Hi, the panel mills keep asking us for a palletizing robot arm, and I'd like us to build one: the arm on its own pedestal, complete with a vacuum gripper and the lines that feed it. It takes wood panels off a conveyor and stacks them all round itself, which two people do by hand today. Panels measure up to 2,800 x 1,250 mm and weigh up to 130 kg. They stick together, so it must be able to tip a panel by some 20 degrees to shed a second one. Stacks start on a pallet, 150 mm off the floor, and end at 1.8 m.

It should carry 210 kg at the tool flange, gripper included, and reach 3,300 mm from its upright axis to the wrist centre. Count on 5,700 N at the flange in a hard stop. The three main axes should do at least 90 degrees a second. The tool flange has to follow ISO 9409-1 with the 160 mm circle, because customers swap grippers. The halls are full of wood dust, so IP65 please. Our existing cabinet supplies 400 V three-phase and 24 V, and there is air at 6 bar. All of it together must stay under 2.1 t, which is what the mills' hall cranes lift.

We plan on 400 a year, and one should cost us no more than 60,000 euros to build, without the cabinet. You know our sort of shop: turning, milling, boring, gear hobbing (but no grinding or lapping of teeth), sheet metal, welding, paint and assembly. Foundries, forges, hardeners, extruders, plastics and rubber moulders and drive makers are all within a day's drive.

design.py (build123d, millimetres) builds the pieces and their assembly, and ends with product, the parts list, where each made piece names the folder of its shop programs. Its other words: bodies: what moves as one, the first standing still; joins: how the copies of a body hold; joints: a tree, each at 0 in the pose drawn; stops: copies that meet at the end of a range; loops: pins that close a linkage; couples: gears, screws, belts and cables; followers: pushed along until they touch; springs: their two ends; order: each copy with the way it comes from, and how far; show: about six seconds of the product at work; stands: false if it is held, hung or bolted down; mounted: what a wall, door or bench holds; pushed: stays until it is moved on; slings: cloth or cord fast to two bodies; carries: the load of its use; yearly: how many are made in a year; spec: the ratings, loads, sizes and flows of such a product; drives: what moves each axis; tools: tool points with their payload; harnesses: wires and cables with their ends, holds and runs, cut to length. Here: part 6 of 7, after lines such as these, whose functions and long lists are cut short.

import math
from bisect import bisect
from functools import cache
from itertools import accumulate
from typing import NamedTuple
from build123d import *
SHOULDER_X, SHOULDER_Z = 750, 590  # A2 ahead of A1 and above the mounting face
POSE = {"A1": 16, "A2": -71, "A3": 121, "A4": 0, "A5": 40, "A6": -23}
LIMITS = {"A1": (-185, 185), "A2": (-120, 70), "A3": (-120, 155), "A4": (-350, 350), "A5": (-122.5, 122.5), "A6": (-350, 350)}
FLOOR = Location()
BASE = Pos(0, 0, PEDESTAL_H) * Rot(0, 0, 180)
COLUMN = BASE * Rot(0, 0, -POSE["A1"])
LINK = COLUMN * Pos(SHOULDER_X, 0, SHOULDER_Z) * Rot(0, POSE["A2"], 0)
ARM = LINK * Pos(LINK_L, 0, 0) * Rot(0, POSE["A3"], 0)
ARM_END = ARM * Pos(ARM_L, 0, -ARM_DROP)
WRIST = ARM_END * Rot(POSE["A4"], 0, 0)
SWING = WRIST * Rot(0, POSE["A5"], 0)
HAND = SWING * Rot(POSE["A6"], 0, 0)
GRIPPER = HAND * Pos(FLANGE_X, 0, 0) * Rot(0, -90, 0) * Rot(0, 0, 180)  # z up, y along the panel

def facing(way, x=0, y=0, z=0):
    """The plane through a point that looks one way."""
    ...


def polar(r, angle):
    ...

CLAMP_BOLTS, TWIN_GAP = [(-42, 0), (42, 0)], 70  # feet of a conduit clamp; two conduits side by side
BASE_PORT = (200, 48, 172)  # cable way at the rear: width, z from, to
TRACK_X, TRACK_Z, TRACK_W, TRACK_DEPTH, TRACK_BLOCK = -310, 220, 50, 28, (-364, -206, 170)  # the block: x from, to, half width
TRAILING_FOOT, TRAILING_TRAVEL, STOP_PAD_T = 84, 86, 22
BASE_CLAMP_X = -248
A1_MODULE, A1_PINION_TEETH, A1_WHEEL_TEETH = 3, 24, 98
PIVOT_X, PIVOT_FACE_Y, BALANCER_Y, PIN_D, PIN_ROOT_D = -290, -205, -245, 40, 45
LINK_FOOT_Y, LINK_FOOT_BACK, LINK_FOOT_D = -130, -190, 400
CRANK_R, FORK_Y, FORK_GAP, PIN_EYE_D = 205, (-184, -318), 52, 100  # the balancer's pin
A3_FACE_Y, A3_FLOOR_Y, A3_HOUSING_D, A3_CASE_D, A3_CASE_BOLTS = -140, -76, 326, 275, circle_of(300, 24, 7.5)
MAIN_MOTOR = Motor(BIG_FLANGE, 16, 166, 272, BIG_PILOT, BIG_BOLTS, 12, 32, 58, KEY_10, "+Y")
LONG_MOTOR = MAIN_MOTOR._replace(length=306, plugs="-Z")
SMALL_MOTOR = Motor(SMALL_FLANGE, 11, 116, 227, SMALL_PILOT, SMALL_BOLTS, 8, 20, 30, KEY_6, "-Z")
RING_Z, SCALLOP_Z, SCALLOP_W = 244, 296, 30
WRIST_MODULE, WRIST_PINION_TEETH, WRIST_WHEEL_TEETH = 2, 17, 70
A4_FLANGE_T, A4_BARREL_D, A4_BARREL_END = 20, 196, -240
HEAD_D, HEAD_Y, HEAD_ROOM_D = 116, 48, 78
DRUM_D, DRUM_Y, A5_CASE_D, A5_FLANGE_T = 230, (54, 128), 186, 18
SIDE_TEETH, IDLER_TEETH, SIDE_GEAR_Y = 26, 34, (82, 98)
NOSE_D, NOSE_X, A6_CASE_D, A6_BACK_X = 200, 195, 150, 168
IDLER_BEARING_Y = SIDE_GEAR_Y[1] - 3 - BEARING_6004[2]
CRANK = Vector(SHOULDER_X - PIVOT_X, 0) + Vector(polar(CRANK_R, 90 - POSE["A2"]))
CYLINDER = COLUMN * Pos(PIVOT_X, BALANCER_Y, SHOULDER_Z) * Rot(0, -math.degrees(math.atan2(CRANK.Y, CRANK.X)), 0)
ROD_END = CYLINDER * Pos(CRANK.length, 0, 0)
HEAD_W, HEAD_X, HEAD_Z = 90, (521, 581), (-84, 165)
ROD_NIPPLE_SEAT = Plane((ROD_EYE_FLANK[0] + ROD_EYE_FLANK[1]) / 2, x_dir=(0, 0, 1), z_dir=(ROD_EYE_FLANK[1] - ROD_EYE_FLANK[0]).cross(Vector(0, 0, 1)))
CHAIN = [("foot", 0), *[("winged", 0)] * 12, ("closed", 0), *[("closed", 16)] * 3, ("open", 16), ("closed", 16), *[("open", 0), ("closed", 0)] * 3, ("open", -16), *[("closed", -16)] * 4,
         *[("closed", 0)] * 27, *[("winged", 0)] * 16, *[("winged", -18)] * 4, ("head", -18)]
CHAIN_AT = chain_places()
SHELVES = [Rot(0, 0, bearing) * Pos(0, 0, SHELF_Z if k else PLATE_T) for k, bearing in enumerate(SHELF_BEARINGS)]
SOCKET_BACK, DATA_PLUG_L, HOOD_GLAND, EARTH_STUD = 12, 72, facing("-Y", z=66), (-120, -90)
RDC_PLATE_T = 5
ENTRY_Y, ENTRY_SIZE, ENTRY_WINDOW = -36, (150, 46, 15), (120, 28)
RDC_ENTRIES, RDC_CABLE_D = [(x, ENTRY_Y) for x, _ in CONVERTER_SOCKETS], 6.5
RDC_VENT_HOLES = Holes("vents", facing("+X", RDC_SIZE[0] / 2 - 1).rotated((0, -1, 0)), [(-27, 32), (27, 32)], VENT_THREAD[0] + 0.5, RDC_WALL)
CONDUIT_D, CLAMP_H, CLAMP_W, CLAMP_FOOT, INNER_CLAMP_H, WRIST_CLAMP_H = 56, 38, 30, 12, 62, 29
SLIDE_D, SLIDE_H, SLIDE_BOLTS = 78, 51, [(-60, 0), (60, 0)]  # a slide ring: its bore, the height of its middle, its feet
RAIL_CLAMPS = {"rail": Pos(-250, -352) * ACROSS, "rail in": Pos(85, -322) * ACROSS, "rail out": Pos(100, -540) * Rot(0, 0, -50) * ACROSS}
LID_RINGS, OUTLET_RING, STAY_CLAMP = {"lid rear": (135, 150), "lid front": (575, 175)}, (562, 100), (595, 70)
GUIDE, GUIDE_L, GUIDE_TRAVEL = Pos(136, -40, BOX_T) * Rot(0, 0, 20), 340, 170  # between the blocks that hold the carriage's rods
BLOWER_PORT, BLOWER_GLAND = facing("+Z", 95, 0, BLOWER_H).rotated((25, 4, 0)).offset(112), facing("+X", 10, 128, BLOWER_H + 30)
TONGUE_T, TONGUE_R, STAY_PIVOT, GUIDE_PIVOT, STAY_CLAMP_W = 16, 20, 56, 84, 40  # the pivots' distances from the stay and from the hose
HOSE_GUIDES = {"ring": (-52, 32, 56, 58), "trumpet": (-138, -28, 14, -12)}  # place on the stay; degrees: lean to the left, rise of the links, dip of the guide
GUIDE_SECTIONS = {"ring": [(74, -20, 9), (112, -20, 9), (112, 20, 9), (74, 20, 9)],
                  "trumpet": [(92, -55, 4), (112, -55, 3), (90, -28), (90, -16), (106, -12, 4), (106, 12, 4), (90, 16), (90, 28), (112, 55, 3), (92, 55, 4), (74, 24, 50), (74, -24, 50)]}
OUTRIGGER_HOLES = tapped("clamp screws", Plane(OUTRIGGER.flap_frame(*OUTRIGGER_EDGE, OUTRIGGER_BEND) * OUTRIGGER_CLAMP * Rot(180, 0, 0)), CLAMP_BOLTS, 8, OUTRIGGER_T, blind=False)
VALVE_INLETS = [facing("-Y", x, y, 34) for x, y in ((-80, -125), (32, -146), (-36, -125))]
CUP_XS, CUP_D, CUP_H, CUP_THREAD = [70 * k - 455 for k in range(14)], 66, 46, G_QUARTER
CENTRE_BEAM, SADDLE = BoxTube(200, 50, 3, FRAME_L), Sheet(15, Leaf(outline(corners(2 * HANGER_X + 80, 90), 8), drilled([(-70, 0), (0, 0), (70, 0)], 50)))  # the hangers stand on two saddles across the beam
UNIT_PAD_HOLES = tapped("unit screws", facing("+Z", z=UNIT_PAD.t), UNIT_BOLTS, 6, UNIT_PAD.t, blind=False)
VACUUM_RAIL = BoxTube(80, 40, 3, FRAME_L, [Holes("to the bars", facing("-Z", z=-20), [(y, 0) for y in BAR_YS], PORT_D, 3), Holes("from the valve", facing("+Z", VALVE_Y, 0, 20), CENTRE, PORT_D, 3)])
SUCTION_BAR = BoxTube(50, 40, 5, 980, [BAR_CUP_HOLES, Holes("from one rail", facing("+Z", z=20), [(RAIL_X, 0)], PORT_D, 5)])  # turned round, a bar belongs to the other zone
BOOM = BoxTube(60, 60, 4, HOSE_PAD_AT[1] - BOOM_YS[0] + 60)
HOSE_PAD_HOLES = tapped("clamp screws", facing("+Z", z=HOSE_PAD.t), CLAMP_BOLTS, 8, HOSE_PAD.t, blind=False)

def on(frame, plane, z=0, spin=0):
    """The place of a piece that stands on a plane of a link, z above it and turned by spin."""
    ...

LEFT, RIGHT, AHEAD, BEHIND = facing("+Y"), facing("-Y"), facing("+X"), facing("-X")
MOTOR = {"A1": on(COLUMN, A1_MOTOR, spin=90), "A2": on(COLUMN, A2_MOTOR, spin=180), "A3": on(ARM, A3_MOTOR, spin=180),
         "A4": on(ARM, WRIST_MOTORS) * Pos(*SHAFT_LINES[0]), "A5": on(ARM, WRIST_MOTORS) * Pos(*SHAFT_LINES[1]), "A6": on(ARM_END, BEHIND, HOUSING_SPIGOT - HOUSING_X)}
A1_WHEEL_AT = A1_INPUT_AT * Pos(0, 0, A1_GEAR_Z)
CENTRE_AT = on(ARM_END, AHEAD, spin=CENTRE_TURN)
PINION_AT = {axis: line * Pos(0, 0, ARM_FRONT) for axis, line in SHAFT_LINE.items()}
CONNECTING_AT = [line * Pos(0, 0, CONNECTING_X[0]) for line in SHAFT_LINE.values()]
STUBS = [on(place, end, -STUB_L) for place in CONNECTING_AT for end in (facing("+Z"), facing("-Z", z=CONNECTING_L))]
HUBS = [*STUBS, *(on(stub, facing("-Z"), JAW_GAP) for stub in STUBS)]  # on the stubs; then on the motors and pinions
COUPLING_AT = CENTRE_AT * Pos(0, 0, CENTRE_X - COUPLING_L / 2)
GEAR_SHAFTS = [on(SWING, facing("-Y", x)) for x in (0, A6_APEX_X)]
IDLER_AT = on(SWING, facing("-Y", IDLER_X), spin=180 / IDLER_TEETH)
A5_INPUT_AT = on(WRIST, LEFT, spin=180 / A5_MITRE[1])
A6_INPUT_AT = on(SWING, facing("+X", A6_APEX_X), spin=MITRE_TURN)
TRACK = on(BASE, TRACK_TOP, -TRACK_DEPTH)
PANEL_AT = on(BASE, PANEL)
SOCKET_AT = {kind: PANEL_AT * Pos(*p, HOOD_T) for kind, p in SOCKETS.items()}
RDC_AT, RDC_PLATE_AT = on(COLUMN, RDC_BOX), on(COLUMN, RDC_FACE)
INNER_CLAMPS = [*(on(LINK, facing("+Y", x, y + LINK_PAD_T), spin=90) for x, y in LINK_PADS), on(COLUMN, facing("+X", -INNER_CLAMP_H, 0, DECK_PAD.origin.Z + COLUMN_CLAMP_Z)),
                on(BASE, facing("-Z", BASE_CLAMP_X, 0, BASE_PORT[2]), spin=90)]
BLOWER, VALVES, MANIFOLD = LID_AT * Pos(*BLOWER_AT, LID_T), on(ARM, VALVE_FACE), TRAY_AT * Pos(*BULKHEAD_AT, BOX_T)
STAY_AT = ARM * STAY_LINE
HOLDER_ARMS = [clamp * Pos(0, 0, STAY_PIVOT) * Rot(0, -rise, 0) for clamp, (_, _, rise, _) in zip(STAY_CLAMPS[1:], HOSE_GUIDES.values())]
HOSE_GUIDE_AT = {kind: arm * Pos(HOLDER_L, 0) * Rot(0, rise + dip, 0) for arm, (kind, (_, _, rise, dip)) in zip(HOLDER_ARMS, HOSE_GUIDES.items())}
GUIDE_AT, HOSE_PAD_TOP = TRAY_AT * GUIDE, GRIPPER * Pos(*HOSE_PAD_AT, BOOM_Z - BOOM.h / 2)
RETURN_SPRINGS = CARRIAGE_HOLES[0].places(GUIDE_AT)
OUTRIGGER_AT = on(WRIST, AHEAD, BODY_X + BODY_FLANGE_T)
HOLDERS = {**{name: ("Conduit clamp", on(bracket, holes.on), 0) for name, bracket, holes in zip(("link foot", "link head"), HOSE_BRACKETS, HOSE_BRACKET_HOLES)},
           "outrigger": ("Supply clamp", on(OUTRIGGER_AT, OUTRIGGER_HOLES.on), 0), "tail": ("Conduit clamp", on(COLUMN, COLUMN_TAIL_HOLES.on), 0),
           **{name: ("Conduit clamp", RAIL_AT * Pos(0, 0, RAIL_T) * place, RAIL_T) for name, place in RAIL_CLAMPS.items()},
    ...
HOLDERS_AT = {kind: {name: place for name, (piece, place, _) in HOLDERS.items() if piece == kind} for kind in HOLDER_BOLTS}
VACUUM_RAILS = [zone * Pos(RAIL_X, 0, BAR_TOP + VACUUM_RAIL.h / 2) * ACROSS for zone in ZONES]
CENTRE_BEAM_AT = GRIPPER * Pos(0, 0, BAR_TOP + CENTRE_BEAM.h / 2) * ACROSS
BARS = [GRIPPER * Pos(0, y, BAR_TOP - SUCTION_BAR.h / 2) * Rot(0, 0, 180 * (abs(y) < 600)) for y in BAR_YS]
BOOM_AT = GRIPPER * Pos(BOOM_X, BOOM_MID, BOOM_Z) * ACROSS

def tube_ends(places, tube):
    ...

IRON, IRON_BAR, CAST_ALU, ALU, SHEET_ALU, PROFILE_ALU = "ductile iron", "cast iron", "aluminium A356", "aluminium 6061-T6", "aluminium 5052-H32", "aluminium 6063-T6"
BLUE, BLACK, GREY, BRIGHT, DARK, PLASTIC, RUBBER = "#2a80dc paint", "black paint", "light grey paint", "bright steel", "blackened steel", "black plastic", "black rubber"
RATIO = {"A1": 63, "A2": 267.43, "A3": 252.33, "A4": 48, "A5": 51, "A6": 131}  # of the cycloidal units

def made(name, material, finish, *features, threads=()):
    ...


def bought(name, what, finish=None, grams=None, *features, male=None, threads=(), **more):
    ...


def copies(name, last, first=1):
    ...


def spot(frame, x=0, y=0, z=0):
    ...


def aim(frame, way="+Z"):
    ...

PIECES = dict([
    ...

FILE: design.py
    bought("Sensor screw", "ISO4762 M6x16"),
    made("Hose pad", ALU, BLUE, HOSE_PAD_HOLES),
    made("Unit pad", ALU, "aluminium", UNIT_PAD_HOLES),
    bought("Zone valve", "3/2 vacuum and blow-off solenoid valve G1, 24 V 12 W, with a check valve in its vacuum port", "white paint", 1500),
    bought("Vacuum distributor", "vacuum filter and distributor with vacuum switch and filter blow-off valve 24 V", "dark grey plastic", 1600),
    bought("Blow-off tank", "air reservoir 4 l, 10 bar, with bracket", BLUE, 2900),
    bought("Gripper unit screw", "ISO4762 M6x16"),
])


def holders(*names):
    return [f"{piece}-{list(HOLDERS_AT[piece]).index(name) + 1}" for name in names for piece in HOLDERS[name][:1]]


def pairs_of(piece, among, names):
    return [copy for k, name in enumerate(among, 1) if name in names for copy in copies(piece, 2 * k, 2 * k - 1)]


def holder_screws(*names):
    return pairs_of("Clamp screw", list(HOLDERS)[3:], names)


def holder_nuts(*names):
    return pairs_of("Clamp nut", [name for name, (_, _, t) in HOLDERS.items() if t], names)


def holder_sets(*names):
    return holders(*names) + holder_screws(*names) + holder_nuts(*names)


def line_shaft(k):
    """A connecting shaft with its two couplings."""
    ends = [copy for name in ("Shaft stub", "Shaft key", "Coupling hub", "Hub screw", "Coupling spider") for copy in copies(name, 2 * k, 2 * k - 1)]
    return [f"Connecting shaft-{k}", *ends, *copies("Coupling hub", 2 * k + 4, 2 * k + 3), *copies("Hub screw", 2 * k + 4, 2 * k + 3)]


CHAIN_LINKS = [f"{kind.title()} chain link-{[other for other, _ in CHAIN[:k]].count(kind) + 1}" for k, (kind, _) in enumerate(CHAIN)]
VALVE_PARTS = ["Valve unit-1", "Valve junction box-1", *copies("Solenoid valve", 3), *copies("Valve fitting", 3), "Filter regulator-1", "Pressure switch-1", *copies("Valve screw", 10)]
SUCTION_BARS, SUCTION_CUPS = copies("Suction bar", len(BARS)), copies("Suction cup", len(BARS) * len(CUP_XS))
BODIES = {
    "base": ["Floor plate-1", "Pedestal shell-1", "Top plate-1", *copies("Cable clip", 3), "Post foot-1", "Chain post-1", "Post head-1", *copies("Chain shelf", 4), *copies("Shelf arm", 3),
             *CHAIN_LINKS, *copies("Chain screw", 4), "Base frame-1", "Base pin-1", "Sword pin-1", *copies("Base washer", 8), *copies("Base bolt", 8),
             *copies("Base nut", 8), "Connector hood-1", *copies("Hood screw", 4), "Connector panel-1", *copies("Panel nut", 4), *copies("Socket nut", 12),
             *copies("Panel screw", 4), "Motor socket-1", "Data socket-1", "Media socket-1", *copies("Socket screw", 12), "Earth stud-1", *copies("Earth nut", 3), *copies("Earth washer", 2),
             "Earth screw-1", "A1 reducer carrier-1", *copies("A1 carrier screw", 18), "Cable tube-1", *copies("Tube screw", 4), "Carrier O-ring-1",
             *copies("Stop pad", 2), "Track cover-1", *copies("Track screw", 8), "Bundle clamp-2", *copies("Base clamp screw", 2)],
    "trailing stop": ["Trailing stop-1"],
    "column": ["A1 reducer case-1", "Case dowel-1", *copies("A1 case screw", 18), "Tube seal-1", "Column-1", "Main motor housing-1", "Main motor stator-1", "Main motor brake-1",
               "Main motor resolver-1", "A2 motor housing-1", "A2 motor stator-1", "A2 motor brake-1", "A2 motor resolver-1", *copies("Main motor screw", 8),
               "A2 reducer carrier-1", "A2 input seal-1", *copies("A2 carrier screw", 16), "Stop buffer-1", "Stop buffer-2", "Buffer ring-1", "Buffer ring-2",
               "Buffer screw-1", "Buffer screw-2", "Oil plug-1", "Oil plug-2", "A1 case O-ring-1", "A2 carrier O-ring-1", "Main motor O-ring-1",
               "Main motor O-ring-2", "Rear pin-1", "Pivot cap-1", "Pivot cap screw-1", "Pivot cap screw-2", "Plain bearing inner ring-1", "Converter gasket-1",
               "Converter box-1", *copies("Box limiter", 4), *copies("Converter box screw", 4), "Converter board-1", "Memory board-1", *copies("Board screw", 8),
               "Conduit rail-1", "Rail screw-1", "Rail screw-2", "Bundle clamp-1", "Cable bracket-1", *copies("Cable bracket screw", 4), *holder_sets("tail", *RAIL_CLAMPS),
               "Oil plug-14", *copies("Gauge cartridge", 2), "Converter plate-1", "Cable entry-1",
               *copies("Cable entry screw", 4), *copies("Plate screw", 2), *copies("Board standoff", 8), *copies("Box vent", 2), *copies("Vent nut", 2)],
    "A1 wheel": ["A1 reducer input-1", "A1 centre wheel-1", *copies("A1 wheel screw", 6)],
    "A1 rotor": ["A1 pinion-1", "Main motor rotor-1", "Pinion screw-1"],
    "arm": ["Main motor housing-2", "Main motor stator-2", "Main motor brake-2", "Main motor resolver-2", "Wrist motor housing-1", "Wrist motor housing-2",
            "A6 motor housing-1", *copies("Wrist motor stator", 3), *copies("Wrist motor brake", 3), *copies("Wrist motor resolver", 3),
            *copies("Main motor screw", 12, 9), *copies("Wrist motor screw", 12), "Stop buffer-3", "Stop buffer-4", "Buffer ring-3", "Buffer ring-4",
            "Buffer screw-3", "Buffer screw-4", "Oil plug-9", "Oil plug-10", "A3 reducer case-1", "A3 input seal-1", *copies("A3 case screw", 24), "Arm-1",
            "Wrist gear housing-1", "A4 reducer case-1", "Pinion seal-1", "Pinion seal-2", *copies("Wrist screw", 14), *copies("A4 case screw", 4),
            *copies("Shaft bearing outer ring", 4), "A3 case O-ring-1", "Main motor O-ring-3", *copies("Wrist motor O-ring", 3), "Arm grommet-1",
            *holder_sets("tray", "stay", *LID_RINGS, "outlet", "arm"),
            *copies("Rod block", 2), *copies("Guide rod", 2), *copies("Return spring", 2), "Carriage stop-1", *copies("Guide nut", 5), *copies("Guide screw", 5),
            *copies("Box leg", 4), "Guide box tray-1", *copies("Box leg screw", 4), *copies("Box pillar", 8), *copies("Pillar screw", 12), "Guide box lid-1", "Guide box pan-1",
            "Grommet-1", "Grommet-2", "Vacuum blower-1", *copies("Blower screw", 4), *VALVE_PARTS, "Valve unit screw-1", "Valve unit screw-2", "Air manifold-1",
            "Manifold screw-1", "Manifold screw-2", "Manifold nut-1", "Manifold nut-2", "Wrist bracket-1", "Bracket cap-1", "Bracket screw-1", "Bracket screw-2",
            "Box stay-1", "Stay screw-1", *copies("Stay clamp", 3), *copies("Holder link", 4), "Hose ring-1", "Hose trumpet-1", *copies("Holder screw", 4), *copies("Holder nut", 4),
            "Short box cover-1", "Long box cover-1", *copies("Box cover nut", 8),
            *copies("Box cover screw", 8), "Case dowel-3", *copies("Wrist dowel", 2)],
    "A3 rotor": ["Main motor rotor-2", "Draw bolt-2", "A3 input pinion-1"],
    "A2 rotor": ["A2 motor rotor-1", "Draw bolt-1", "A2 input pinion-1"],
    "A4 rotor": ["Wrist motor rotor-1", *line_shaft(1),
                 "Shaft key-8", "A4 input pinion-1", "Pinion circlip-1", "Shaft bearing inner ring-1", "Shaft bearing inner ring-2"],
    "A5 rotor": ["Wrist motor rotor-2", *line_shaft(2),
                 "Shaft key-9", "A5 input pinion-1", "Pinion circlip-2", "Shaft bearing inner ring-3", "Shaft bearing inner ring-4"],
    "A6 rotor": ["Wrist motor rotor-3", "Coupling-1", "Coupling screw-1", "Shaft key-5", "Centre shaft-1", "Centre bearing inner ring-1", "Bevel shim-1", "Bevel key-1", "A6 bevel-1"],
    "link arm": ["A2 reducer case-1", "Case dowel-2", *copies("A2 case screw", 24), "Link arm-1", "Gauge cartridge-3", *copies("Eye spacer", 2),
                 *copies("Oil plug", 6, 3), "A3 reducer carrier-1", *copies("A3 carrier screw", 18), "A2 case O-ring-1", "Flange O-ring-1",
                 "Plain bearing inner ring-2", "Crank pin-1", *copies("Crank pin screw", 4), "Hose bracket-1", "Hose bracket-2", "Inner clamp-1", "Inner clamp-2",
                 *copies("Hose bracket screw", 4), "Conduit clamp-1", "Conduit clamp-2", *copies("Link clamp screw", 4)],
    "swing": ["Oil plug-7", "Oil plug-13", "Gauge cartridge-4", "Fork seal-1", "Shaft bearing outer ring-7", "Shaft bearing outer ring-8", "Shaft bearing inner ring-9", "Support bearing outer ring-1",
              "A5 reducer case-1", *copies("A5 case screw", 12), "Swing housing-1", "Drum cover-1", *copies("Drum cover screw", 6), "Bearing cartridge-2",
              *copies("Cartridge screw", 8, 5), "Idler pin-1", "Side cover-1", *copies("Side cover screw", 8), "A6 reducer case-1", *copies("A6 case screw", 16),
              "Flange O-ring-2", "Drum cover O-ring-1", "Wrist dowel-4", "Oil plug-16", *holder_sets("fork")],
    "cylinder": ["Oil plug-8", "Plain bearing outer ring-1", "Balancer eye-1", "Balancer tube-1", "Balancer head-1", "Gland-1", *copies("Gland screw", 4), "Rod seal-1",
                 "Balancer seal ring-1", "Accumulator-1", "Pressure gauge-1", "Filling valve-1", "Bursting disc-1", "Bellows-1", "Bellows clamp-1", "Grease nipple-1",
                 "Rod wiper-1", "Accumulator rest-1", "Oil plug-15"],
    "hollow shaft": ["Shaft key-6", "Shaft key-7", "A5 input wheel-1", "Rear bearing inner ring-1", "Front bearing inner ring-1", "Centre bearing outer ring-1", "Hollow shaft-1",
                     "A5 driving bevel-1", *copies("Shaft shim", 2), "Shaft circlip-1"],
    "wrist": ["A4 reducer carrier-1", "Shaft bearing outer ring-5", "Shaft bearing outer ring-6", "Rear bearing outer ring-1", "Front bearing outer ring-1",
              "Support bearing inner ring-1", "Wrist body-1", *copies("Wrist body screw", 17), "A5 reducer carrier-1", *copies("A5 carrier screw", 13),
              "Bearing cartridge-1", *copies("Cartridge screw", 4), "Carrier O-ring-2", "Carrier O-ring-3", "Cartridge O-ring-1", "Oil plug-11", "Oil plug-12", "Wrist dowel-3",
              "Hose outrigger-1", *copies("Outrigger screw", 3), *holders("outrigger"), *copies("Outrigger clamp screw", 2)],
    "A4 wheel": ["A4 input wheel-1"],
    "idler": ["Shaft bearing outer ring-9", "Idler gear-1"],
    "cross shaft": ["Shaft bearing inner ring-5", "Shaft bearing inner ring-6", "Gear shaft-1", "Bevel key-2", "Bevel spacer-1", "A6 bevel-2"],
    "front shaft": ["Shaft bearing inner ring-7", "Shaft bearing inner ring-8", "Gear shaft-2", "Bevel key-3", "Bevel spacer-2", "A6 bevel-3"],
    "A5 input": ["A5 driven bevel-1", "A5 reducer input-1"],
    "A6 input": ["A6 bevel-4", "A6 reducer input-1"],
    "hand": ["A6 reducer carrier-1", "Reducer cap-1", "Tool flange-1", *copies("Tool flange screw", 12), "Valve O-ring-1", "Valve O-ring-2", "Adapter plate-1", "Tool pin-1",
             *copies("Tool screw", 6), "Cross beam-1", "Cross beam-2", *copies("Hanger", 4), *copies("Hanger screw", 8), "Vacuum rail-1", "Vacuum rail-2",
             *SUCTION_BARS, *copies("Rail plug", 4), *copies("Bar plug", 2 * len(BARS)), *SUCTION_CUPS, "Boom post-1", "Boom post-2", "Boom-1", *copies("Boom gusset", 2), *copies("Boom plug", 2),
             *copies("Beam saddle", 2), "Centre beam-1", *copies("Beam plug", 2), "Panel sensor-1", *copies("Sensor screw", 2),
             *copies("Unit pad", 4), "Zone valve-1", "Zone valve-2", "Vacuum distributor-1", "Blow-off tank-1", *copies("Gripper unit screw", 8),
             "Hose pad-1", *holder_sets("boom")],
    "carriage": ["Hose carriage-1", *holder_sets("carriage")],
    "rod": ["Plain bearing outer ring-2", "Balancer seal ring-2", "Piston-1", "Piston rod-1", "Rod eye-1", "Eye circlip-1", "Grease nipple-2", "Cuff clamp-1"],
}

AXES = {"A1": ("base", "column", COLUMN * Pos(0, 0, SCALLOP_Z), "-Z"), "A2": ("column", "link arm", LINK * Pos(0, LINK_FOOT_Y, 0), "+Y"),
        "A3": ("link arm", "arm", ARM * Pos(0, A3_FACE_Y, 0), "+Y"), "A4": ("arm", "wrist", WRIST * Pos(A4_BARREL_END, 0, 0), "+X"),
        "A5": ("wrist", "swing", SWING, "+Y"), "A6": ("swing", "hand", HAND * Pos(NOSE_X, 0, 0), "+X")}


def hinge(name, parent, child, frame, way="+Z", **more):
    return {"name": name, "type": "hinge", "on": parent, "moves": child, "at": spot(frame), "axis": aim(frame, way), **more}


def shaft(name, parent, frame):
    return hinge(name, parent, name, frame)


def balancer_length(a2):
    return (Vector(SHOULDER_X - PIVOT_X, 0) + Vector(polar(CRANK_R, 90 - a2))).length


JOINTS = [*(hinge(axis, *AXES[axis], range=[end - POSE[axis] for end in LIMITS[axis]]) for axis in AXES),
          *(shaft(f"{axis} rotor", "column" if axis < "A3" else "arm", place) for axis, place in MOTOR.items()),
          shaft("A1 wheel", "column", A1_WHEEL_AT), shaft("A4 wheel", "arm", on(ARM_END, BEHIND, 280)), shaft("hollow shaft", "wrist", on(WRIST, BEHIND, 160)),
          shaft("A5 input", "wrist", A5_INPUT_AT * Pos(0, 0, DRUM_Y[1])), shaft("cross shaft", "swing", GEAR_SHAFTS[0] * Pos(0, 0, HEAD_Y)),
          shaft("idler", "swing", IDLER_AT * Pos(0, 0, IDLER_BEARING_Y)), shaft("front shaft", "swing", GEAR_SHAFTS[1] * Pos(0, 0, HEAD_Y)),
          shaft("A6 input", "swing", A6_INPUT_AT * Pos(0, 0, 60)), hinge("balancer", "column", "cylinder", CYLINDER, "+Y"),
          {"name": "trail", "type": "slide", "on": "base", "moves": "trailing stop", "at": spot(TRACK, z=TRACK_DEPTH / 2), "axis": aim(TRACK, "+Y"), "range": [-TRAILING_TRAVEL, TRAILING_TRAVEL]},
          {"name": "hose return", "type": "slide", "on": "arm", "moves": "carriage", "at": spot(RETURN_SPRINGS[0]), "axis": aim(GUIDE_AT, "+X"), "range": [0, GUIDE_TRAVEL]},
          {"name": "stroke", "type": "slide", "on": "cylinder", "moves": "rod", "at": spot(CYLINDER, HEAD_X[1]), "axis": aim(CYLINDER, "+X"),
           "range": [round(balancer_length(a2) - CRANK.length + spare, 1) for a2, spare in ((-90, -2), (LIMITS["A2"][1], 2))]}]


def mesh(follows, drive, ratio, first, second, **more):
    return {"follows": follows, "drive": drive, "ratio": ratio, "between": [first, second], **more}


# The wrist is a differential: the controller adds the turn of A4 to the A5 motor, and of A4 and A5 to the A6 motor. Each couple names its main drive only
COUPLES = [mesh("A1 wheel", "A1", RATIO["A1"], "A1 reducer input-1", "A1 reducer carrier-1", unit=True),
           mesh("A1 rotor", "A1 wheel", -A1_WHEEL_TEETH / A1_PINION_TEETH, "A1 pinion-1", "A1 centre wheel-1"),
           mesh("A2 rotor", "A2", -RATIO["A2"], "A2 input pinion-1", "A2 reducer case-1", unit=True),
           mesh("A3 rotor", "A3", -RATIO["A3"], "A3 input pinion-1", "A3 reducer carrier-1", unit=True),
           mesh("A4 wheel", "A4", RATIO["A4"], "A4 input wheel-1", "A4 reducer carrier-1", unit=True),
           mesh("A4 rotor", "A4 wheel", -WRIST_WHEEL_TEETH / WRIST_PINION_TEETH, "A4 input pinion-1", "A4 input wheel-1"),
           mesh("A5 input", "A5", RATIO["A5"], "A5 reducer input-1", "A5 reducer case-1", unit=True),
           mesh("hollow shaft", "A5 input", -1, "A5 driving bevel-1", "A5 driven bevel-1"),
           mesh("A5 rotor", "hollow shaft", -WRIST_WHEEL_TEETH / WRIST_PINION_TEETH, "A5 input pinion-1", "A5 input wheel-1"),
           mesh("A6 input", "A6", -RATIO["A6"], "A6 reducer input-1", "A6 reducer carrier-1", unit=True),
           mesh("front shaft", "A6 input", -1, "A6 bevel-3", "A6 bevel-4"),
           mesh("idler", "front shaft", -SIDE_TEETH / IDLER_TEETH, "Idler gear-1", "Gear shaft-2"),
           mesh("cross shaft", "idler", -IDLER_TEETH / SIDE_TEETH, "Gear shaft-1", "Idler gear-1"),
           mesh("A6 rotor", "cross shaft", -1, "A6 bevel-1", "A6 bevel-2")]

# The counterbalancer gives up to 6,100 N m at A2, which leaves its drive 6,900 N m at most, laden or empty.
DRIVES = [{"joint": axis, "by": by, "rated": rated, "peak": peak, "speed": speed, "brake": True, **more} for axis, by, rated, peak, speed, more in [
    ("A1", ["Main motor housing-1", "Main motor rotor-1"], 5500, 13000, 105, {}), ("A2", ["A2 motor housing-1", "A2 motor rotor-1"], 7000, 17500, 101, {}),
    ("A3", ["Main motor housing-2", "Main motor rotor-2"], 5400, 12000, 107, {}), ("A4", ["Wrist motor housing-1", "Wrist motor rotor-1"], 1600, 4000, 136, {}),
    ("A5", ["Wrist motor housing-2", "Wrist motor rotor-2"], 1600, 4000, 129, {"with": "A4"}), ("A6", ["A6 motor housing-1", "Wrist motor rotor-3"], 1000, 2500, 206, {"with": "A5"})]]


def joined(how, *pairs):
    return [[a, b, how] for a, b in pairs]


SMALL_BEARING_SEATS = [*[("A4 input pinion-1", "Wrist gear housing-1")] * 2, *[("A5 input pinion-1", "Wrist gear housing-1")] * 2,
                       *[("Gear shaft-1", "Bearing cartridge-1")] * 2, *[("Gear shaft-2", "Bearing cartridge-2")] * 2, ("Idler pin-1", "Idler gear-1")]
JOINS = [
    # MAG fillet welds on steel, TIG on the connecting shafts, MIG on the gripper's aluminium; tight all round where they hold oil or vacuum
    *joined("weld", *((clip, "Pedestal shell-1") for clip in (*copies("Cable clip", 3), *copies("Shelf arm", 3))), *zip(copies("Chain shelf", 4), ("Floor plate-1", *copies("Shelf arm", 3))),
            ("Pedestal shell-1", "Floor plate-1"), ("Pedestal shell-1", "Top plate-1"), ("Chain post-1", "Post foot-1"), ("Chain post-1", "Post head-1"),
            ("Balancer tube-1", "Balancer eye-1"), ("Balancer tube-1", "Balancer head-1"), *((beam, "Adapter plate-1") for beam in copies("Cross beam", 2)),
            *((bar, rail) for bar in SUCTION_BARS for rail in ("Centre beam-1", *copies("Vacuum rail", 2))), *((saddle, "Centre beam-1") for saddle in copies("Beam saddle", 2)),
            *((f"Hanger-{k + 1}", f"Beam saddle-{k // 2 + 1}") for k in range(4)), *((f"Boom gusset-{k}", other) for k in (1, 2) for other in (f"Boom post-{k}", "Boom-1")),
            *((f"Shaft stub-{k + 1}", f"Connecting shaft-{k // 2 + 1}") for k in range(4)),
            ("Boom post-1", "Suction bar-1"), ("Boom post-2", "Suction bar-4"), ("Boom post-1", "Boom-1"), ("Boom post-2", "Boom-1"), ("Hose pad-1", "Boom-1"),
            *zip(copies("Unit pad", 4), (*copies("Vacuum rail", 2), "Boom-1", "Boom-1"))),
    *joined("linked", *zip(CHAIN_LINKS, CHAIN_LINKS[1:])),  # each ball is captive in the next link's socket
    *joined("press", *((pin, "Top plate-1") for pin in ("Base pin-1", "Sword pin-1")), ("Tool pin-1", "Adapter plate-1"), ("Tube seal-1", "Column-1"),
            ("A2 input seal-1", "Column-1"), ("A3 input seal-1", "Arm-1"), ("Fork seal-1", "Swing housing-1"), *((seal, "Wrist gear housing-1") for seal in copies("Pinion seal", 2)),
            *zip(copies("Case dowel", 3), ("Column-1", "Link arm-1", "Arm-1")),
            *zip(copies("Wrist dowel", 4), ("Wrist gear housing-1", "Wrist gear housing-1", "Wrist body-1", "Swing housing-1")),
            ("A5 input wheel-1", "Hollow shaft-1"), ("A5 driving bevel-1", "Hollow shaft-1"),
            ("A5 driven bevel-1", "A5 reducer input-1"), ("A6 bevel-1", "Centre shaft-1"), ("A6 bevel-2", "Gear shaft-1"),
            ("A6 bevel-3", "Gear shaft-2"), ("A6 bevel-4", "A6 reducer input-1"), ("Reducer cap-1", "A6 reducer carrier-1"), ("Centre bearing inner ring-1", "Centre shaft-1"), ("Idler pin-1", "Swing housing-1"),
            ("A1 pinion-1", "Main motor rotor-1"), ("A2 input pinion-1", "A2 motor rotor-1"), ("A3 input pinion-1", "Main motor rotor-2"),
            *((f"Coupling spider-{k % 4 + 1}", f"Coupling hub-{k + 1}") for k in range(8)),
            *((f"Shaft bearing {ring} ring-{k + 1}", seat) for k, seats in enumerate(SMALL_BEARING_SEATS) for ring, seat in zip(("inner", "outer"), seats)),
            *((f"{name} bearing {ring} ring-1", seat) for name in ("Rear", "Front") for ring, seat in (("inner", "Hollow shaft-1"), ("outer", "Wrist body-1"))),
            ("Support bearing inner ring-1", "Bearing cartridge-1"), ("Support bearing outer ring-1", "Swing housing-1"), ("Rear pin-1", "Column-1"), ("Plain bearing inner ring-1", "Rear pin-1"),
            ("Plain bearing outer ring-1", "Balancer eye-1"), ("Plain bearing outer ring-2", "Rod eye-1"),
            ("Rod seal-1", "Gland-1"), ("Rod wiper-1", "Gland-1"), ("Balancer seal ring-1", "Gland-1"), ("Balancer seal ring-2", "Piston-1"),
            ("Bellows-1", "Gland-1"), ("Arm grommet-1", "Arm-1"), *zip(copies("Buffer ring", 4), copies("Stop buffer", 4)),
            *((nut, "Connector panel-1") for nut in (*copies("Panel nut", 4), *copies("Socket nut", 12))), *((nut, "Guide box tray-1") for nut in (*copies("Box cover nut", 8), *copies("Guide nut", 5)))),
    *joined("glue", *((pad, "Base frame-1") for pad in copies("Stop pad", 2)), ("Accumulator rest-1", "Balancer tube-1"),
            *((f"Rail plug-{k + 1}", f"Vacuum rail-{k // 2 + 1}") for k in range(4)), *((f"Bar plug-{k + 1}", f"Suction bar-{k // 2 + 1}") for k in range(2 * len(BARS))),
            *((f"{plug}-{k}", tube) for plug, tube in (("Beam plug", "Centre beam-1"), ("Boom plug", "Boom-1")) for k in (1, 2))),

    *joined("snap", ("Grommet-1", "Guide box tray-1"), ("Grommet-2", "Guide box lid-1"), ("Pinion circlip-1", "A4 input pinion-1"), ("Pinion circlip-2", "A5 input pinion-1"),
            ("Shaft circlip-1", "Hollow shaft-1"), ("Eye circlip-1", "Rod eye-1")),
    *joined("clamp", *((clamp, "Box stay-1") for clamp in copies("Stay clamp", 3)), ("Wrist bracket-1", "A4 reducer case-1"), ("Bracket cap-1", "A4 reducer case-1"), ("Bellows clamp-1", "Bellows-1"), ("Cuff clamp-1", "Bellows-1"),
            *zip(copies("Coupling hub", 8), (*copies("Shaft stub", 4), "Wrist motor rotor-1", "A4 input pinion-1", "Wrist motor rotor-2", "A5 input pinion-1"))),
]


def put(what, frame=FLOOR, way="+Z", travel=100):
    return {"put": [what] if isinstance(what, str) else what, "from": aim(frame, way), "travel": travel}


def each(names, *way_in):
    """One step a copy, for screws that stand round a shaft."""
    return [put(name, *way_in) for name in names]


def led(what, frame, *moves):
    """A step whose way in has several straight moves, from the piece's place outward."""
    return {"put": put(what)["put"], "path": [aim(frame, move) for move in moves]}


def group(name, first, *more):
    return {"group": name, "steps": [{"put": [first] if isinstance(first, str) else first}, *more]}


def motor(name, k=1, housing=None):
    return [housing or f"{name} housing-{k}", *(f"{name} {part}-{k}" for part in ("stator", "rotor", "brake", "resolver"))]


def bearing(name, k=1):
    return [f"{name} bearing {ring} ring-{k}" for ring in ("inner", "outer")]


def hubs(*numbers):
    return [put(f"{name}-{k}", HUBS[k - 1], way) for k in numbers for name, way in (("Coupling hub", "-Z"), ("Hub screw", "+Y"))]


def connecting(k):
    """A connecting shaft is welded, straightened and balanced, and then takes its hubs and spiders."""
    ends = (2 * k - 1, 2 * k)
    return group(f"shaft {k}", f"Connecting shaft-{k}", *(put(f"Shaft stub-{n}", STUBS[n - 1], "-Z") for n in ends), put(copies("Shaft key", *ends[::-1]), CONNECTING_AT[k - 1], "+X"),
                 *hubs(*ends), *(put(f"Coupling spider-{n}", STUBS[n - 1], "-Z") for n in ends))


def gear_cartridge(k, *more):
    place = GEAR_SHAFTS[k - 1]
    return group(f"cartridge {k}", f"Bearing cartridge-{k}", put(bearing("Shaft", 4 + 2 * k), place, "-Z"), put(bearing("Shaft", 3 + 2 * k), place, "-Z"), *more)


def hose_holder(k, kind):
    arm, ends = HOLDER_ARMS[k - 1], (k, k + 2)
    return group(f"holder {k}", f"Holder link-{2 * k}", *each([[f"Stay clamp-{k + 1}", f"Hose {kind}-1"], f"Holder link-{2 * k - 1}", [f"Holder screw-{n}" for n in ends]], arm, "+Y"),
                 put([f"Holder nut-{n}" for n in ends], arm, "-Y"))


# Screws are of class 10.9 or better; screws, set screws and the piston rod's ends go in with thread locker, and the keyed bevels with retaining compound.
# No press bears on balls: the main motors' pinions and the A5 input wheel are warmed to 120 C and slid on, and the swing housing to 60 C to take the support bearing.
ORDER = [
    # Pedestal
    {"put": ["Floor plate-1"]}, put("Pedestal shell-1"), put("Top plate-1"), put(["Base pin-1", "Sword pin-1"]), put(copies("Cable clip", 3), way="+X"),
    *(put(f"Shelf arm-{k}", shelf, "+X") for k, shelf in enumerate(SHELVES[1:], 1)), *each(copies("Chain shelf", 4)),
    # Axis 1: reducer under the column, base frame under the reducer
    group("A1 gear", ["A1 reducer carrier-1", "A1 reducer case-1", "A1 reducer input-1"], put("A1 centre wheel-1"), put(copies("A1 wheel screw", 6)),
          put("A1 case O-ring-1"), put("Carrier O-ring-1", way="-Z"), put("Cable tube-1", way="-Z", travel=220), put(copies("Tube screw", 4), way="-Z"),
          put("Gauge cartridge-1"), put("Oil plug-14", COLUMN, "-X")),
    group("base frame", "Base frame-1", put([*copies("Stop pad", 2), "Trailing stop-1"]), put("Track cover-1"), put(copies("Track screw", 8)),
          put("Bundle clamp-2", way="-Z", travel=200), put(copies("Base clamp screw", 2))),
    group("turntable", "Column-1", put("Gauge cartridge-2"), put("Tube seal-1", travel=400), put(copies("Oil plug", 2), travel=30), put("A2 input seal-1", COLUMN, "-Y"),
          put("Case dowel-1", way="-Z"), put("@A1 gear", way="-Z"), put(copies("A1 case screw", 18), way="-Z"), put("@base frame", way="-Z"), put(copies("A1 carrier screw", 18), way="-Z", travel=280)),
    put("@turntable"), put(copies("Base washer", 8)), put(copies("Base bolt", 8)), *each(copies("Base nut", 8), FLOOR, "-Z", 50),
    group("A1 drive", motor("Main motor"), put("A1 pinion-1", way="-Z"), put("Pinion screw-1", MOTOR["A1"], "+Y"), put("Main motor O-ring-1", way="-Z")),
    put("@A1 drive", travel=420), put(copies("Main motor screw", 4), travel=340),
    # Axis 2
    group("A2 gear", ["A2 reducer carrier-1", "A2 reducer case-1"], put("A2 carrier O-ring-1", LINK, "+Y"), put("A2 case O-ring-1", LINK, "-Y")),
    group("link", "Link arm-1", put("Case dowel-2", LINK, "+Y"), put("@A2 gear", LINK, "+Y"), put(copies("A2 case screw", 24), LINK, "+Y", 140),
          put("Gauge cartridge-3", LINK, "-X", 80), put(copies("Oil plug", 6, 3), LINK, "-Y", 250),
          led("Inner clamp-1", LINK, (0, 20, 0), (-300, 0, 0)), led("Inner clamp-2", LINK, (0, 50, 0), (240, 0, 0), (0, -200, 0)),
          put(copies("Hose bracket", 2), LINK, "-Y"), put(copies("Hose bracket screw", 4), LINK, "-Y")),
    put(copies("Buffer ring", 2), COLUMN, "-Y"), put(copies("Stop buffer", 2), COLUMN, "-Y"), put(copies("Buffer screw", 2), COLUMN, "-Y"),
    put("@link", COLUMN, "-Y"), put(copies("A2 carrier screw", 16), COLUMN, "+Y", 260),
    group("A2 drive", motor("A2 motor"), put("A2 input pinion-1", COLUMN, "-Y"), put("Draw bolt-1", COLUMN, "-Y", 240), put("Main motor O-ring-2", COLUMN, "-Y")),
    put("@A2 drive", COLUMN, "+Y", 380), put(copies("Main motor screw", 8, 5), COLUMN, "+Y", 340),
    # Axis 3
    group("A3 gear", ["A3 reducer carrier-1", "A3 reducer case-1"], put("Flange O-ring-1", ARM, "-Y"), put("A3 case O-ring-1", ARM, "+Y")),
    group("elbow", "Arm-1", put(["A3 input seal-1", "Case dowel-3"], ARM, "-Y"), put("@A3 gear", ARM, "-Y"), put(copies("A3 case screw", 24), ARM, "-Y"),
          put(copies("Buffer ring", 4, 3), ARM, "-Y"), put(copies("Stop buffer", 4, 3), ARM, "-Y"), put(copies("Buffer screw", 4, 3), ARM, "-Y", 120)),
    put("@elbow", ARM, "+Y"), put(copies("A3 carrier screw", 18), ARM, "-Y", 240),
    group("A3 drive", motor("Main motor", 2), put("A3 input pinion-1", ARM, "-Y"), put("Draw bolt-2", ARM, "-Y", 240), put("Main motor O-ring-3", ARM, "-Y")),
    put("@A3 drive", ARM, "+Y", 280), put(copies("Main motor screw", 12, 9), ARM, "+Y", 310),
    # Wrist: the two concentric shafts
    group("centre shaft", "Centre shaft-1", put(bearing("Centre"), WRIST, "+X"), put("Bevel shim-1", WRIST, "+X"), put("Bevel key-1", CENTRE_AT, "+X")),
    group("wrist shafts", "Hollow shaft-1", put(bearing("Front"), WRIST, "+X"), *each(["Shaft shim-1", bearing("Rear"), "Shaft shim-2", "Shaft circlip-1"], WRIST, "-X", 150),
          put("Shaft key-7", WRIST, "+Y"), put("@centre shaft", WRIST, "+X", 360), put("A5 driving bevel-1", WRIST, "+X"), put("A6 bevel-1", WRIST, "+X")),
    # the fork, its gears and the A5 and A6 reducers
    gear_cartridge(1, put(bearing("Support"), WRIST, "+Y")), gear_cartridge(2),
    group("cross shaft", "Gear shaft-1", put("Bevel key-2", GEAR_SHAFTS[0], "+X")), group("front shaft", "Gear shaft-2", put("Bevel key-3", GEAR_SHAFTS[1], "+X")),
    group("A4 gear", ["A4 reducer carrier-1", "A4 reducer case-1", "A4 input wheel-1"], put("Carrier O-ring-2", WRIST, "+X")),
    group("A5 gear", ["A5 reducer carrier-1", "A5 reducer case-1", "A5 reducer input-1"], put(["A5 driven bevel-1", "Carrier O-ring-3"], WRIST, "-Y"), put("Drum cover O-ring-1", WRIST, "+Y")),
    group("A6 gear", ["A6 reducer carrier-1", "A6 reducer case-1", "A6 reducer input-1"], put(["A6 bevel-4", "Flange O-ring-2"], SWING, "-X"), put("Reducer cap-1", SWING, "+X")),
    group("idler", "Idler gear-1", put(bearing("Shaft", 9), WRIST, "+Y"), put("Idler pin-1", WRIST, "+Y")),
    # the input gear housing
    *(group(f"{axis} pinion", f"{axis} input pinion-1", put(bearing("Shaft", k), ARM, "-X")) for axis, k in (("A4", 2), ("A5", 4))),
    group("input gears", "Wrist gear housing-1", put("@A4 pinion", ARM, "+X", 160), put("@A5 pinion", ARM, "+X", 160), put(bearing("Shaft", 1), ARM, "-X"), put(bearing("Shaft", 3), ARM, "-X"),
          put(copies("Pinion circlip", 2), ARM, "-X"), put(copies("Pinion seal", 2), ARM, "-X"), put("Shaft key-8", PINION_AT["A4"], "+X"), put("Shaft key-9", PINION_AT["A5"], "+X"),
          *hubs(6, 8), put("Oil plug-9", ARM), put("Oil plug-10", ARM, "-Z"), put("Wrist dowel-1", ARM, "-X"), put("Wrist dowel-2", ARM, "+X")),
    group("A6 drive", motor("Wrist motor", 3, "A6 motor housing-1"), put("Coupling-1", COUPLING_AT), put("Coupling screw-1", COUPLING_AT, "+Y"), put("Wrist motor O-ring-3", ARM, "+X")),
    group("wrist", "Wrist body-1", put("Oil plug-11", WRIST), put("Oil plug-12", WRIST, "-Z"), put("Cartridge O-ring-1", WRIST, "-Y"),
          put("Swing housing-1", SWING, "+X", 220), put("Oil plug-13", SWING), put("Fork seal-1", WRIST, "-Y"),
          put("@cartridge 1", WRIST, "-Y"), put("@cartridge 2", WRIST, "-Y"), put(copies("Cartridge screw", 8), WRIST, "-Y"),
          put("@cross shaft", WRIST, "-Y"), *each(["Bevel spacer-1", "A6 bevel-2"], WRIST, "+Y", 180), put("@front shaft", WRIST, "-Y"),
          led("Bevel spacer-2", SWING, (0, 30, 0), (110, 0, 0)), led("A6 bevel-3", SWING, (0, 22, 0), (110, 0, 0)), put("@wrist shafts", WRIST, "-X", 230),
          put("Wrist dowel-3", WRIST, "-X"), put("@A4 gear", WRIST, "-X", 160), *each(copies("Wrist body screw", 17), WRIST, "+X", 35),
          put("@A5 gear", WRIST, "+Y", 120), put(copies("A5 case screw", 12), WRIST, "+Y"), *each(copies("A5 carrier screw", 13), WRIST, "-Y", 50),
          put("@idler", WRIST, "-Y"),
          put("Side cover-1", WRIST, "-Y"), put([*copies("Side cover screw", 8), "Oil plug-7", "Gauge cartridge-4"], WRIST, "-Y"), put("Drum cover-1", WRIST, "+Y"), put([*copies("Drum cover screw", 6), "Oil plug-16"], WRIST, "+Y"),
          put("Wrist dowel-4", SWING, "+X"), put("@A6 gear", SWING, "+X"), put(copies("A6 case screw", 16), SWING, "+X"), put("Tool flange-1", SWING, "+X"), put(copies("Tool flange screw", 12), SWING, "+X"),
          put("Shaft key-5", CENTRE_AT, "+X", 130), put("Shaft key-6", WRIST, "+Y", 130),
          put("A5 input wheel-1", WRIST, "-X"), put("@input gears", ARM, "-X"), *each(copies("A4 case screw", 4), ARM, "+X", 50),
          put("@A6 drive", ARM, "-X"), put(copies("Wrist motor screw", 12, 9), ARM, "-X", 260)),
    # The A6 leads, plugged to their motor on the bench, are drawn out through the arm's side as the wrist goes in; the slit grommet then closes round them.
    put("@wrist", ARM, "+X", 300), *each(copies("Wrist screw", 14), ARM, "+X", 142), put("Arm grommet-1", ARM, "+Y"),
    led("Hose outrigger-1", WRIST, (20, 0, 0), (0, -200, 200)), *each(copies("Outrigger screw", 3), WRIST, "+X", 40),
    connecting(1), connecting(2), *each(["@shaft 1", "@shaft 2"], ARM, "-X", 1000),
    *(step for k in (1, 2) for step in (group(f"A{k + 3} drive", motor("Wrist motor", k), *hubs(2 * k + 3), put(f"Wrist motor O-ring-{k}", ARM, "+X")), put(f"@A{k + 3} drive", ARM, "-X"))),
    put(copies("Wrist motor screw", 8), ARM, "-X", 260),
    # Counterbalancer
    group("piston", "Piston rod-1", put("Piston-1", CYLINDER, "-X"), put("Balancer seal ring-2", CYLINDER, "-X")),
    group("gland", "Gland-1", put("Rod seal-1", CYLINDER, "-X"), put("Balancer seal ring-1", CYLINDER, "-X"), put("Rod wiper-1", CYLINDER, "+X")),
    group("bellows", "Bellows-1", put("Bellows clamp-1", CYLINDER, "-X"), put("Cuff clamp-1", CYLINDER, "+X")),
    group("balancer", "Balancer tube-1", put("Balancer eye-1", CYLINDER, "-X"), put("Balancer head-1", CYLINDER, "+X"), put(bearing("Plain"), CYLINDER, "-Y"),
          put("@piston", CYLINDER, "+X", 480), put("@gland", CYLINDER, "+X", 260), put(copies("Gland screw", 4), CYLINDER, "+X"), put("@bellows", CYLINDER, "+X", 220),
          put("Rod eye-1", CYLINDER, "+X"), put(bearing("Plain", 2), CYLINDER, "-Y"), put("Eye circlip-1", CYLINDER, "-Y"),
          put("Eye spacer-1", CYLINDER, "-Y"), put("Eye spacer-2", CYLINDER, "+Y"), put("Accumulator rest-1", CYLINDER), put(["Accumulator-1", "Bursting disc-1"], CYLINDER, "-X", 30),
          put(["Pressure gauge-1", "Oil plug-15"], CYLINDER, "-Y"), put(["Filling valve-1", "Grease nipple-1"], CYLINDER), put("Oil plug-8", CYLINDER, "-Z"),
          put("Grease nipple-2", on(on(ROD_END, RIGHT), ROD_NIPPLE_SEAT))),
    put("Rear pin-1", COLUMN, "-Y", 160), {**put("@balancer", CYLINDER, "-Y", 300), "turn": {"at": spot(CYLINDER), "axis": aim(CYLINDER, "+Y"), "angle": 8}},
    put("Crank pin-1", COLUMN, "-Y", 150), put(copies("Crank pin screw", 4), COLUMN, "-Y"), put("Pivot cap-1", COLUMN, "-Y"), put(copies("Pivot cap screw", 2), COLUMN, "-Y"),
    # Holders of the cable set
    group("rail", "Conduit rail-1", put(holders(*RAIL_CLAMPS)), put(holder_screws(*RAIL_CLAMPS)), put(holder_nuts(*RAIL_CLAMPS), way="-Z")),
    put("@rail", COLUMN, "-Y", 250), put(copies("Rail screw", 2), COLUMN, "-Y"), put(holders("link foot", "link head"), LINK, "-Y"), put(copies("Link clamp screw", 4), LINK, "-Y"),
    put(holders("tail"), COLUMN, "+Y"), put(holder_screws("tail"), COLUMN, "+Y"), put(holders("arm"), ARM), put(holder_screws("arm"), ARM),
    *each(["Converter plate-1", copies("Plate screw", 2), copies("Board standoff", 8), ["Converter board-1", "Memory board-1"], copies("Board screw", 8)], RDC_AT),
    group("cable holder", "Cable bracket-1", put("Bundle clamp-1", COLUMN, "+X"), put(copies("Cable bracket screw", 4, 3), COLUMN, "-X")),
    put("@cable holder", travel=400), put(copies("Cable bracket screw", 2), travel=400), put("Earth screw-1", travel=40),
    put("Connector hood-1", BASE, "-X", 250), put(copies("Hood screw", 4), travel=40),
    # Hose package
    group("valves", "Valve unit-1", put("Pressure switch-1", VALVES, "+Y"), put(copies("Valve fitting", 3), VALVES, "+X"),
          *each([["Valve junction box-1", *copies("Solenoid valve", 3), "Filter regulator-1"], copies("Valve screw", 10)], VALVES)),
    put("@valves", ARM, "+Y"), put(copies("Valve unit screw", 2), ARM, "+Y"), put(copies("Box leg", 4), ARM),
    group("guide box", "Guide box tray-1", led(copies("Box cover nut", 8), ARM, (0, -30, 0), (0, 0, 150)), put(["Short box cover-1", "Long box cover-1"], ARM, "+Y"), put(copies("Box cover screw", 8), ARM, "+Y"),
          put(copies("Guide nut", 5), ARM, "-Z"), put([*copies("Box pillar", 8), *holders("tray", "outlet"), "Air manifold-1", "Grommet-1"], ARM, travel=150),
          put([*holder_screws("tray", "outlet"), *copies("Manifold screw", 2)], ARM, travel=150), put(holders("stay"), ARM, "-Z"),
          put([*holder_screws("stay"), *holder_nuts("tray", "outlet"), *copies("Manifold nut", 2)], ARM, "-Z"), put(holder_nuts("stay"), ARM, travel=150),
          *each(["Guide box pan-1", copies("Pillar screw", 8)], ARM, "-Z")),
    group("hose return", "Rod block-1", *each([copies("Guide rod", 2), "Hose carriage-1", copies("Return spring", 2), "Rod block-2"], GUIDE_AT, "+X", 380),
          put(holders("carriage"), ARM), put(holder_screws("carriage"), ARM)),
    group("lid", "Guide box lid-1", put([*holders(*LID_RINGS), "Grommet-2"], ARM), put(holder_screws(*LID_RINGS), ARM), put(holder_nuts(*LID_RINGS), ARM, "-Z")),
    put("@guide box", ARM), put(copies("Box leg screw", 4), ARM, travel=210), *each(["@hose return", "Carriage stop-1", copies("Guide screw", 5)], ARM, "+Z", 150), put("@lid", ARM),
    put([*copies("Pillar screw", 12, 9), "Vacuum blower-1"], ARM), put(copies("Blower screw", 4), ARM, travel=40),
    put("Wrist bracket-1", ARM), put("Bracket cap-1", ARM, "-Z", 140), put(copies("Bracket screw", 2), ARM, "-Z"), *(hose_holder(k, kind) for k, kind in enumerate(HOSE_GUIDES, 1)),
    group("stay", "Box stay-1", *each(["@holder 2", "@holder 1", "Stay clamp-1"], STAY_AT, "+X", 200)),
    led("@stay", ARM, (45, 0, 0), (0, 100, 0), (0, 0, 300)), put("Stay screw-1", ARM, "+Y"),
    *each([holders("outrigger"), copies("Outrigger clamp screw", 2)], on(OUTRIGGER_AT, OUTRIGGER_HOLES.on), "+Z", 30), *each([holders("fork"), holder_screws("fork")], WRIST, "-Y", 30),
    # Gripper
    group("adapter", "Adapter plate-1", put(copies("Cross beam", 2), GRIPPER, "-Z"), put("Tool pin-1", GRIPPER)),
    group("boom", "Boom-1", put(["Hose pad-1", *copies("Boom post", 2)], GRIPPER, "-Z"), put(copies("Boom gusset", 2), GRIPPER, "+X")),
    group("suction frame", "Centre beam-1", put(SUCTION_BARS, GRIPPER, "-Z"), *each([[*copies("Vacuum rail", 2), *copies("Beam saddle", 2)], copies("Hanger", 4), "@boom"], GRIPPER),
          *(put(f"{name} plug-{k}", end, "+X", 30) for name, *tubes in (("Rail", VACUUM_RAILS, VACUUM_RAIL), ("Bar", BARS, SUCTION_BAR), ("Beam", [CENTRE_BEAM_AT], CENTRE_BEAM), ("Boom", [BOOM_AT], BOOM))
            for k, end in enumerate(tube_ends(*tubes), 1)), put(SUCTION_CUPS, GRIPPER, "-Z"), *each(["Panel sensor-1", copies("Sensor screw", 2)], GRIPPER, "-X", 20),
          put(copies("Unit pad", 2), GRIPPER), put(copies("Unit pad", 4, 3), GRIPPER, "+X", 20), put(copies("Valve O-ring", 2), GRIPPER),
          put(copies("Zone valve", 2), GRIPPER), put(copies("Gripper unit screw", 4), GRIPPER), put(["Vacuum distributor-1", "Blow-off tank-1"], GRIPPER, "+X", 20),
          put(copies("Gripper unit screw", 8, 5), GRIPPER, "+X", 20), put(holders("boom"), GRIPPER), put(holder_screws("boom"), GRIPPER)),
    put("@adapter", GRIPPER, "-Z"), put(copies("Tool screw", 6), GRIPPER, "-Z"), put("@suction frame", GRIPPER, "-Z", 200),
    *(led(f"Hanger screw-{k}", GRIPPER, (0, 0, 100), (0, 200 if k > 4 else -110, 0), (0, 0, 60)) for k in range(1, 9)),
    # The cable set is laid here; the panel and the converter box close over its plugs
    group("panel", "Connector panel-1", put(copies("Socket nut", 12), PANEL_AT, "-Z"), put(copies("Panel nut", 2), PANEL_AT, "-X", 20), put(copies("Panel nut", 4, 3), PANEL_AT, "+X", 20),
          put(["Motor socket-1", "Data socket-1", "Media socket-1", "Earth stud-1"], PANEL_AT), put(copies("Socket screw", 12), PANEL_AT),
          *each(["Earth nut-1", "Earth washer-1", "Earth nut-2"], PANEL_AT, "-Z"), *each(["Earth washer-2", "Earth nut-3"], PANEL_AT)),
    put("@panel", BASE, "-X"), put(copies("Panel screw", 2), PANEL_AT, "+X", 20), put(copies("Panel screw", 4, 3), PANEL_AT, "-X", 20),
    put("Cable entry-1", RDC_AT), put(copies("Cable entry screw", 4), RDC_AT), put("Converter gasket-1", RDC_AT),
    group("cover", "Converter box-1", put(copies("Box vent", 2), on(RDC_AT, RDC_VENT_HOLES.on)), put(copies("Vent nut", 2), on(RDC_AT, RDC_VENT_HOLES.on), "-Z", 20)),
    put("@cover", RDC_AT), put(copies("Box limiter", 4), RDC_AT, travel=120), put(copies("Converter box screw", 4), RDC_AT, travel=120),
    # Energy chain
    group("post", "Post foot-1", put("Chain post-1"), put("Post head-1")), put("@post", way="+X"),
    *({"put": [link], "in_place": "wound"} for link in CHAIN_LINKS), put(copies("Chain screw", 4), travel=120),
]


def pose(seconds, *angles):
    return {"move": {axis: angle - POSE[axis] for axis, angle in zip(POSE, angles)}, "seconds": seconds}


SHOW = [pose(0.8, 16, -66, 121, 0, 35, -23), pose(1, 16, -88, 108, 0, 70, -23), pose(1.2, 85, -85, 85, 25, 65, -50), pose(1.2, 165, -62, 88, 0, 64, -58),
        pose(1.2, 165, -20, 68, 0, 42, -113), pose(1, 165, -75, 92, 0, 73, -45), pose(1.9, -25, -85, 112, 0, 63, 18), pose(0.8, *POSE.values())]

# ---------------------------------------------------------------- Wiring
# Supply rails, all from the cabinet, which fuses each of them and whose two-channel stop circuit takes the torque off the drives and drops the brakes:
#   six inverter outputs, 3 x 400 V: 17 A to A1 and A3, 22 A to A2, 8 A to A4, A5 and A6, by X30 and one screened cable a motor;
#   brakes, 24 V, 1 A each: a pair in each motor's cable;
#   converter board, 24 V, 0.5 A, and its RS-422 line: by X31. It feeds and reads the resolvers and winding sensors (J1 to J6) and the memory (J8);
#   blower, 3 x 400 V, 2 A; valves and vacuum switch, 24 V, 1.5 A; air at 6 bar: by three separate modules of the media socket.
# Air: the valve unit has three outputs, each with a line of its own to the gripper. Lines 1 and 2 end at the pressure ports of the zone valves, which join their cups
#   to the vacuum when without current and to this blow-off air when switched. Line 3 fills the tank, from which the distributor's valve blows the dust off its filter.
MOTOR_HOUSINGS = {drive["joint"]: drive["by"][0] for drive in DRIVES}
MOTOR_CABLES = {"A1": (6, 14, 17), "A2": (6, 14, 22), "A3": (6, 14, 17), "A4": (1.5, 10, 8), "A5": (1.5, 10, 8), "A6": (1.5, 10, 8)}  # mm2, diameter, amps
TOOL_NETS = ["24V", "0V", "ZONE1", "ZONE2", "BLOW", "VACUUM_OK", "PANEL"]
MOTOR_PLUGS = [("power", "M23 6", {"amps": 30, "mm2": 6}), ("resolver", "M23 12", {})]
# Contacts for U, V, W, earth and the brake. The M23 power insert runs 1, 2, PE, 4, 5, 6: its third place is the leading earth, which is bonded to the shell.
M23_POWER_PINS = (1, 2, 6, 3, 4, 5)
M8_PINS = (4, 3, 1)  # IEC 61076-2-104: switched line, 0 V, 24 V
A6_INLINE = [(105, 200, 75), (140, 215, 75)]  # the plugs at which the wrist parts from the cable set, beside the arm
CONDUIT, SLIM_CONDUIT = "conduit 42", "conduit 36"
DUCT_LEAD = 80  # the lines in the chain go on to the cabinet in a floor duct


def end(copy, by, place, **more):
    return {"on": copy, "by": by, "at": spot(place), "out": aim(place), "row": aim(place, "+X"), **more}


def behind(kind, x=0, y=0):
    """The back of a panel socket."""
    return SOCKET_AT[kind] * facing("-Z", x, y, -SOCKET_BACK).location


def hold(copy, clamp, x=0, height=CLAMP_H):
    return {"by": copy, "at": spot(clamp, x, 0, height), "along": aim(clamp, "+Y")}


def clamped(name, side=0):
    return hold(*holders(name), HOLDERS[name][1], side * TWIN_GAP / 2, WRIST_CLAMP_H if name in HOLDERS_AT["Wrist clamp"] else CLAMP_H)


def fork(frame, at, way):
    return {"at": spot(frame, *at), "along": aim(frame, way)}


def inline(plug, at, way, other):
    return {"by": plug, "at": spot(ARM, *at), "out": aim(ARM, way), "body": "arm", "mates": other}


def via(frame, *points):
    return [spot(frame, *p) for p in points]


def through(ring):
    return via(HOLDERS[ring][1], *((0, y, SLIDE_H) for y in (CLAMP_W, -CLAMP_W)))


def guided(kind):
    reach = CLAMP_W / 2 - GUIDE_SECTIONS[kind][0][1]
    return via(HOSE_GUIDE_AT[kind], *((x, 0, GUIDE_PIVOT) for x in (-reach, reach)))


def covered(cover, *way):
    return {"via": list(way), "cover": cover}


def cable(kind, d, start, stop, cores, start_pins=range(1, 9), stop_pins=range(1, 9)):
    """cores: net, colour and amps of each."""
    return {"kind": kind, "d": d, "from": start, "to": stop, "cores": [[net, str(a), str(b), colour, amps] for (net, colour, amps), a, b in zip(cores, start_pins, stop_pins)]}


def signal_cable(mm2, d, start, stop, nets, amps=0.1):
    colours = ("white", "brown", "green", "yellow", "grey", "pink", "blue", "red")  # DIN 47100
    return cable(f"{len(nets)}x{mm2} screened robot cable", d, start, stop, [(net, colour, amps) for net, colour in zip(nets, colours)])


def phases(name, amps):
    return [*((f"{name} {phase}", colour, amps) for phase, colour in zip("UVW", ("brown", "black", "grey"))), ("PE", "green-yellow", 0)]


def motor_cable(axis, start="X30"):
    mm2, d, amps = MOTOR_CABLES[axis]
    brake = [(f"{axis} brake {pole}", f"{colour} 0.75 mm2", 1) for pole, colour in (("plus", "red"), ("minus", "blue"))]
    # Four power cores and a thinner brake pair in one jacket
    return cable(f"6x{mm2} screened robot cable 600 V", d, start, f"{axis} power", phases(axis, amps) + brake, range(6 * int(axis[1]) - 5, 37) if start == "X30" else M23_POWER_PINS, M23_POWER_PINS)


def hose(name, size, start, stop, after, *runs):
    return {"name": name, "after": after, "ends": {"in": end(start[0], "fitting", on(*start[1:])), "out": end(stop[0], "fitting", on(*stop[1:]))},
            "runs": runs, "cables": [{"kind": size, "d": int(size.split()[-1].split("x")[0]), "from": "in", "to": "out"}]}


def chain_run(k, y):
    """One conduit from the floor duct through every link."""
    points = via(FLOOR, *(spot(place, y=y) for place in CHAIN_AT))
    return covered("white conduit 29", f"duct {k}", DUCT_LEAD, f"foot {k}", round(sum(map(math.dist, points, points[1:]))), *points[1:-1], f"head {k}")


CABLE_SET = {
    "name": "Cable set", "after": "Hanger screw-8",
    "ends": {"X30": end("Motor socket-1", "heavy-duty 36", behind("motor"), amps=40, mm2=6, fitted_in_place=True),
             "X31": end("Data socket-1", "M23 12", behind("data"), fitted_in_place=True),
             "mains": end("Media socket-1", "M23 6", behind("media", -14, 10), fitted_in_place=True, keyed="coded insert"),  # the power module of that socket
             "media": end("Media socket-1", "M12 8", behind("media", 17, 10), fitted_in_place=True),  # its signal module
             "air in": end("Media socket-1", "fitting", behind("media", 0, -18)),
             **{f"{axis} {kind}": end(MOTOR_HOUSINGS[axis], plug, on(MOTOR[axis], mouth), fitted_in_place=True, **more)
                for axis, m in zip(MOTOR, (MAIN_MOTOR, LONG_MOTOR, MAIN_MOTOR, SMALL_MOTOR, SMALL_MOTOR)) for (kind, plug, more), mouth in zip(MOTOR_PLUGS, m.sockets)},
             **{f"A6 {kind}": inline(plug, at, "+Z", f"A6 leads.{kind} in") for (kind, plug, _), at in zip(MOTOR_PLUGS, A6_INLINE)},
             **{f"J{k}": {"board": "Converter board-1", "ref": f"J{k}", "keyed": "numbered sleeves", "fitted_in_place": True} for k in range(1, 8)},
             "valves": end("Valve unit-1", "M12 8", on(VALVES, VALVE_INLETS[0]), fitted_in_place=True), "air": end("Valve unit-1", "fitting", on(VALVES, VALVE_INLETS[1])),
             "blower": end("Vacuum blower-1", "M12 power 4", on(BLOWER, BLOWER_GLAND), fitted_in_place=True)},
    "holds": {**{name: clamped(name) for name in ("tail", *RAIL_CLAMPS, "link foot", "link head")}, "column": hold("Bundle clamp-1", INNER_CLAMPS[2], 0, INNER_CLAMP_H),
              **{f"inside {k + 1}": hold(f"Inner clamp-{k + 1}", INNER_CLAMPS[k], 0, INNER_CLAMP_H) for k in (0, 1)},
              "arm rear": clamped("arm", -1), "arm front": clamped("arm", 1),
              "base": hold("Bundle clamp-2", INNER_CLAMPS[3], 0, INNER_CLAMP_H), "panel": fork(BASE, (BASE_CLAMP_X - 45, 0, BASE_PORT[2] - INNER_CLAMP_H), "+X"),
              "top": fork(COLUMN, (0, 0, 522), "+Z"), "split": fork(COLUMN, (-175, -352, 456), "+X"),
              **{f"entry {k}": {"by": "Cable entry-1", "after": "Cable entry-1", **fork(RDC_PLATE_AT, (*p, RDC_PLATE_T + ENTRY_SIZE[2] / 2), "+Z")} for k, p in enumerate(RDC_ENTRIES, 1)},
              "box": fork(COLUMN, (-195, 0, 455), (-1, 0, -1.4)), "A1": fork(COLUMN, (-75, 0, 597), "-X"), "A2": fork(COLUMN, (500, 130, 590), "+X"),
              "A6": fork(ARM, (205, 108, 156), "-X"), "A3": fork(ARM, (10, 130, 175), "-X"), "A4": fork(ARM, (-150, 125, 70), "-Z"),
              "tools": fork(ARM, (365, 40, 164), "+Y")},
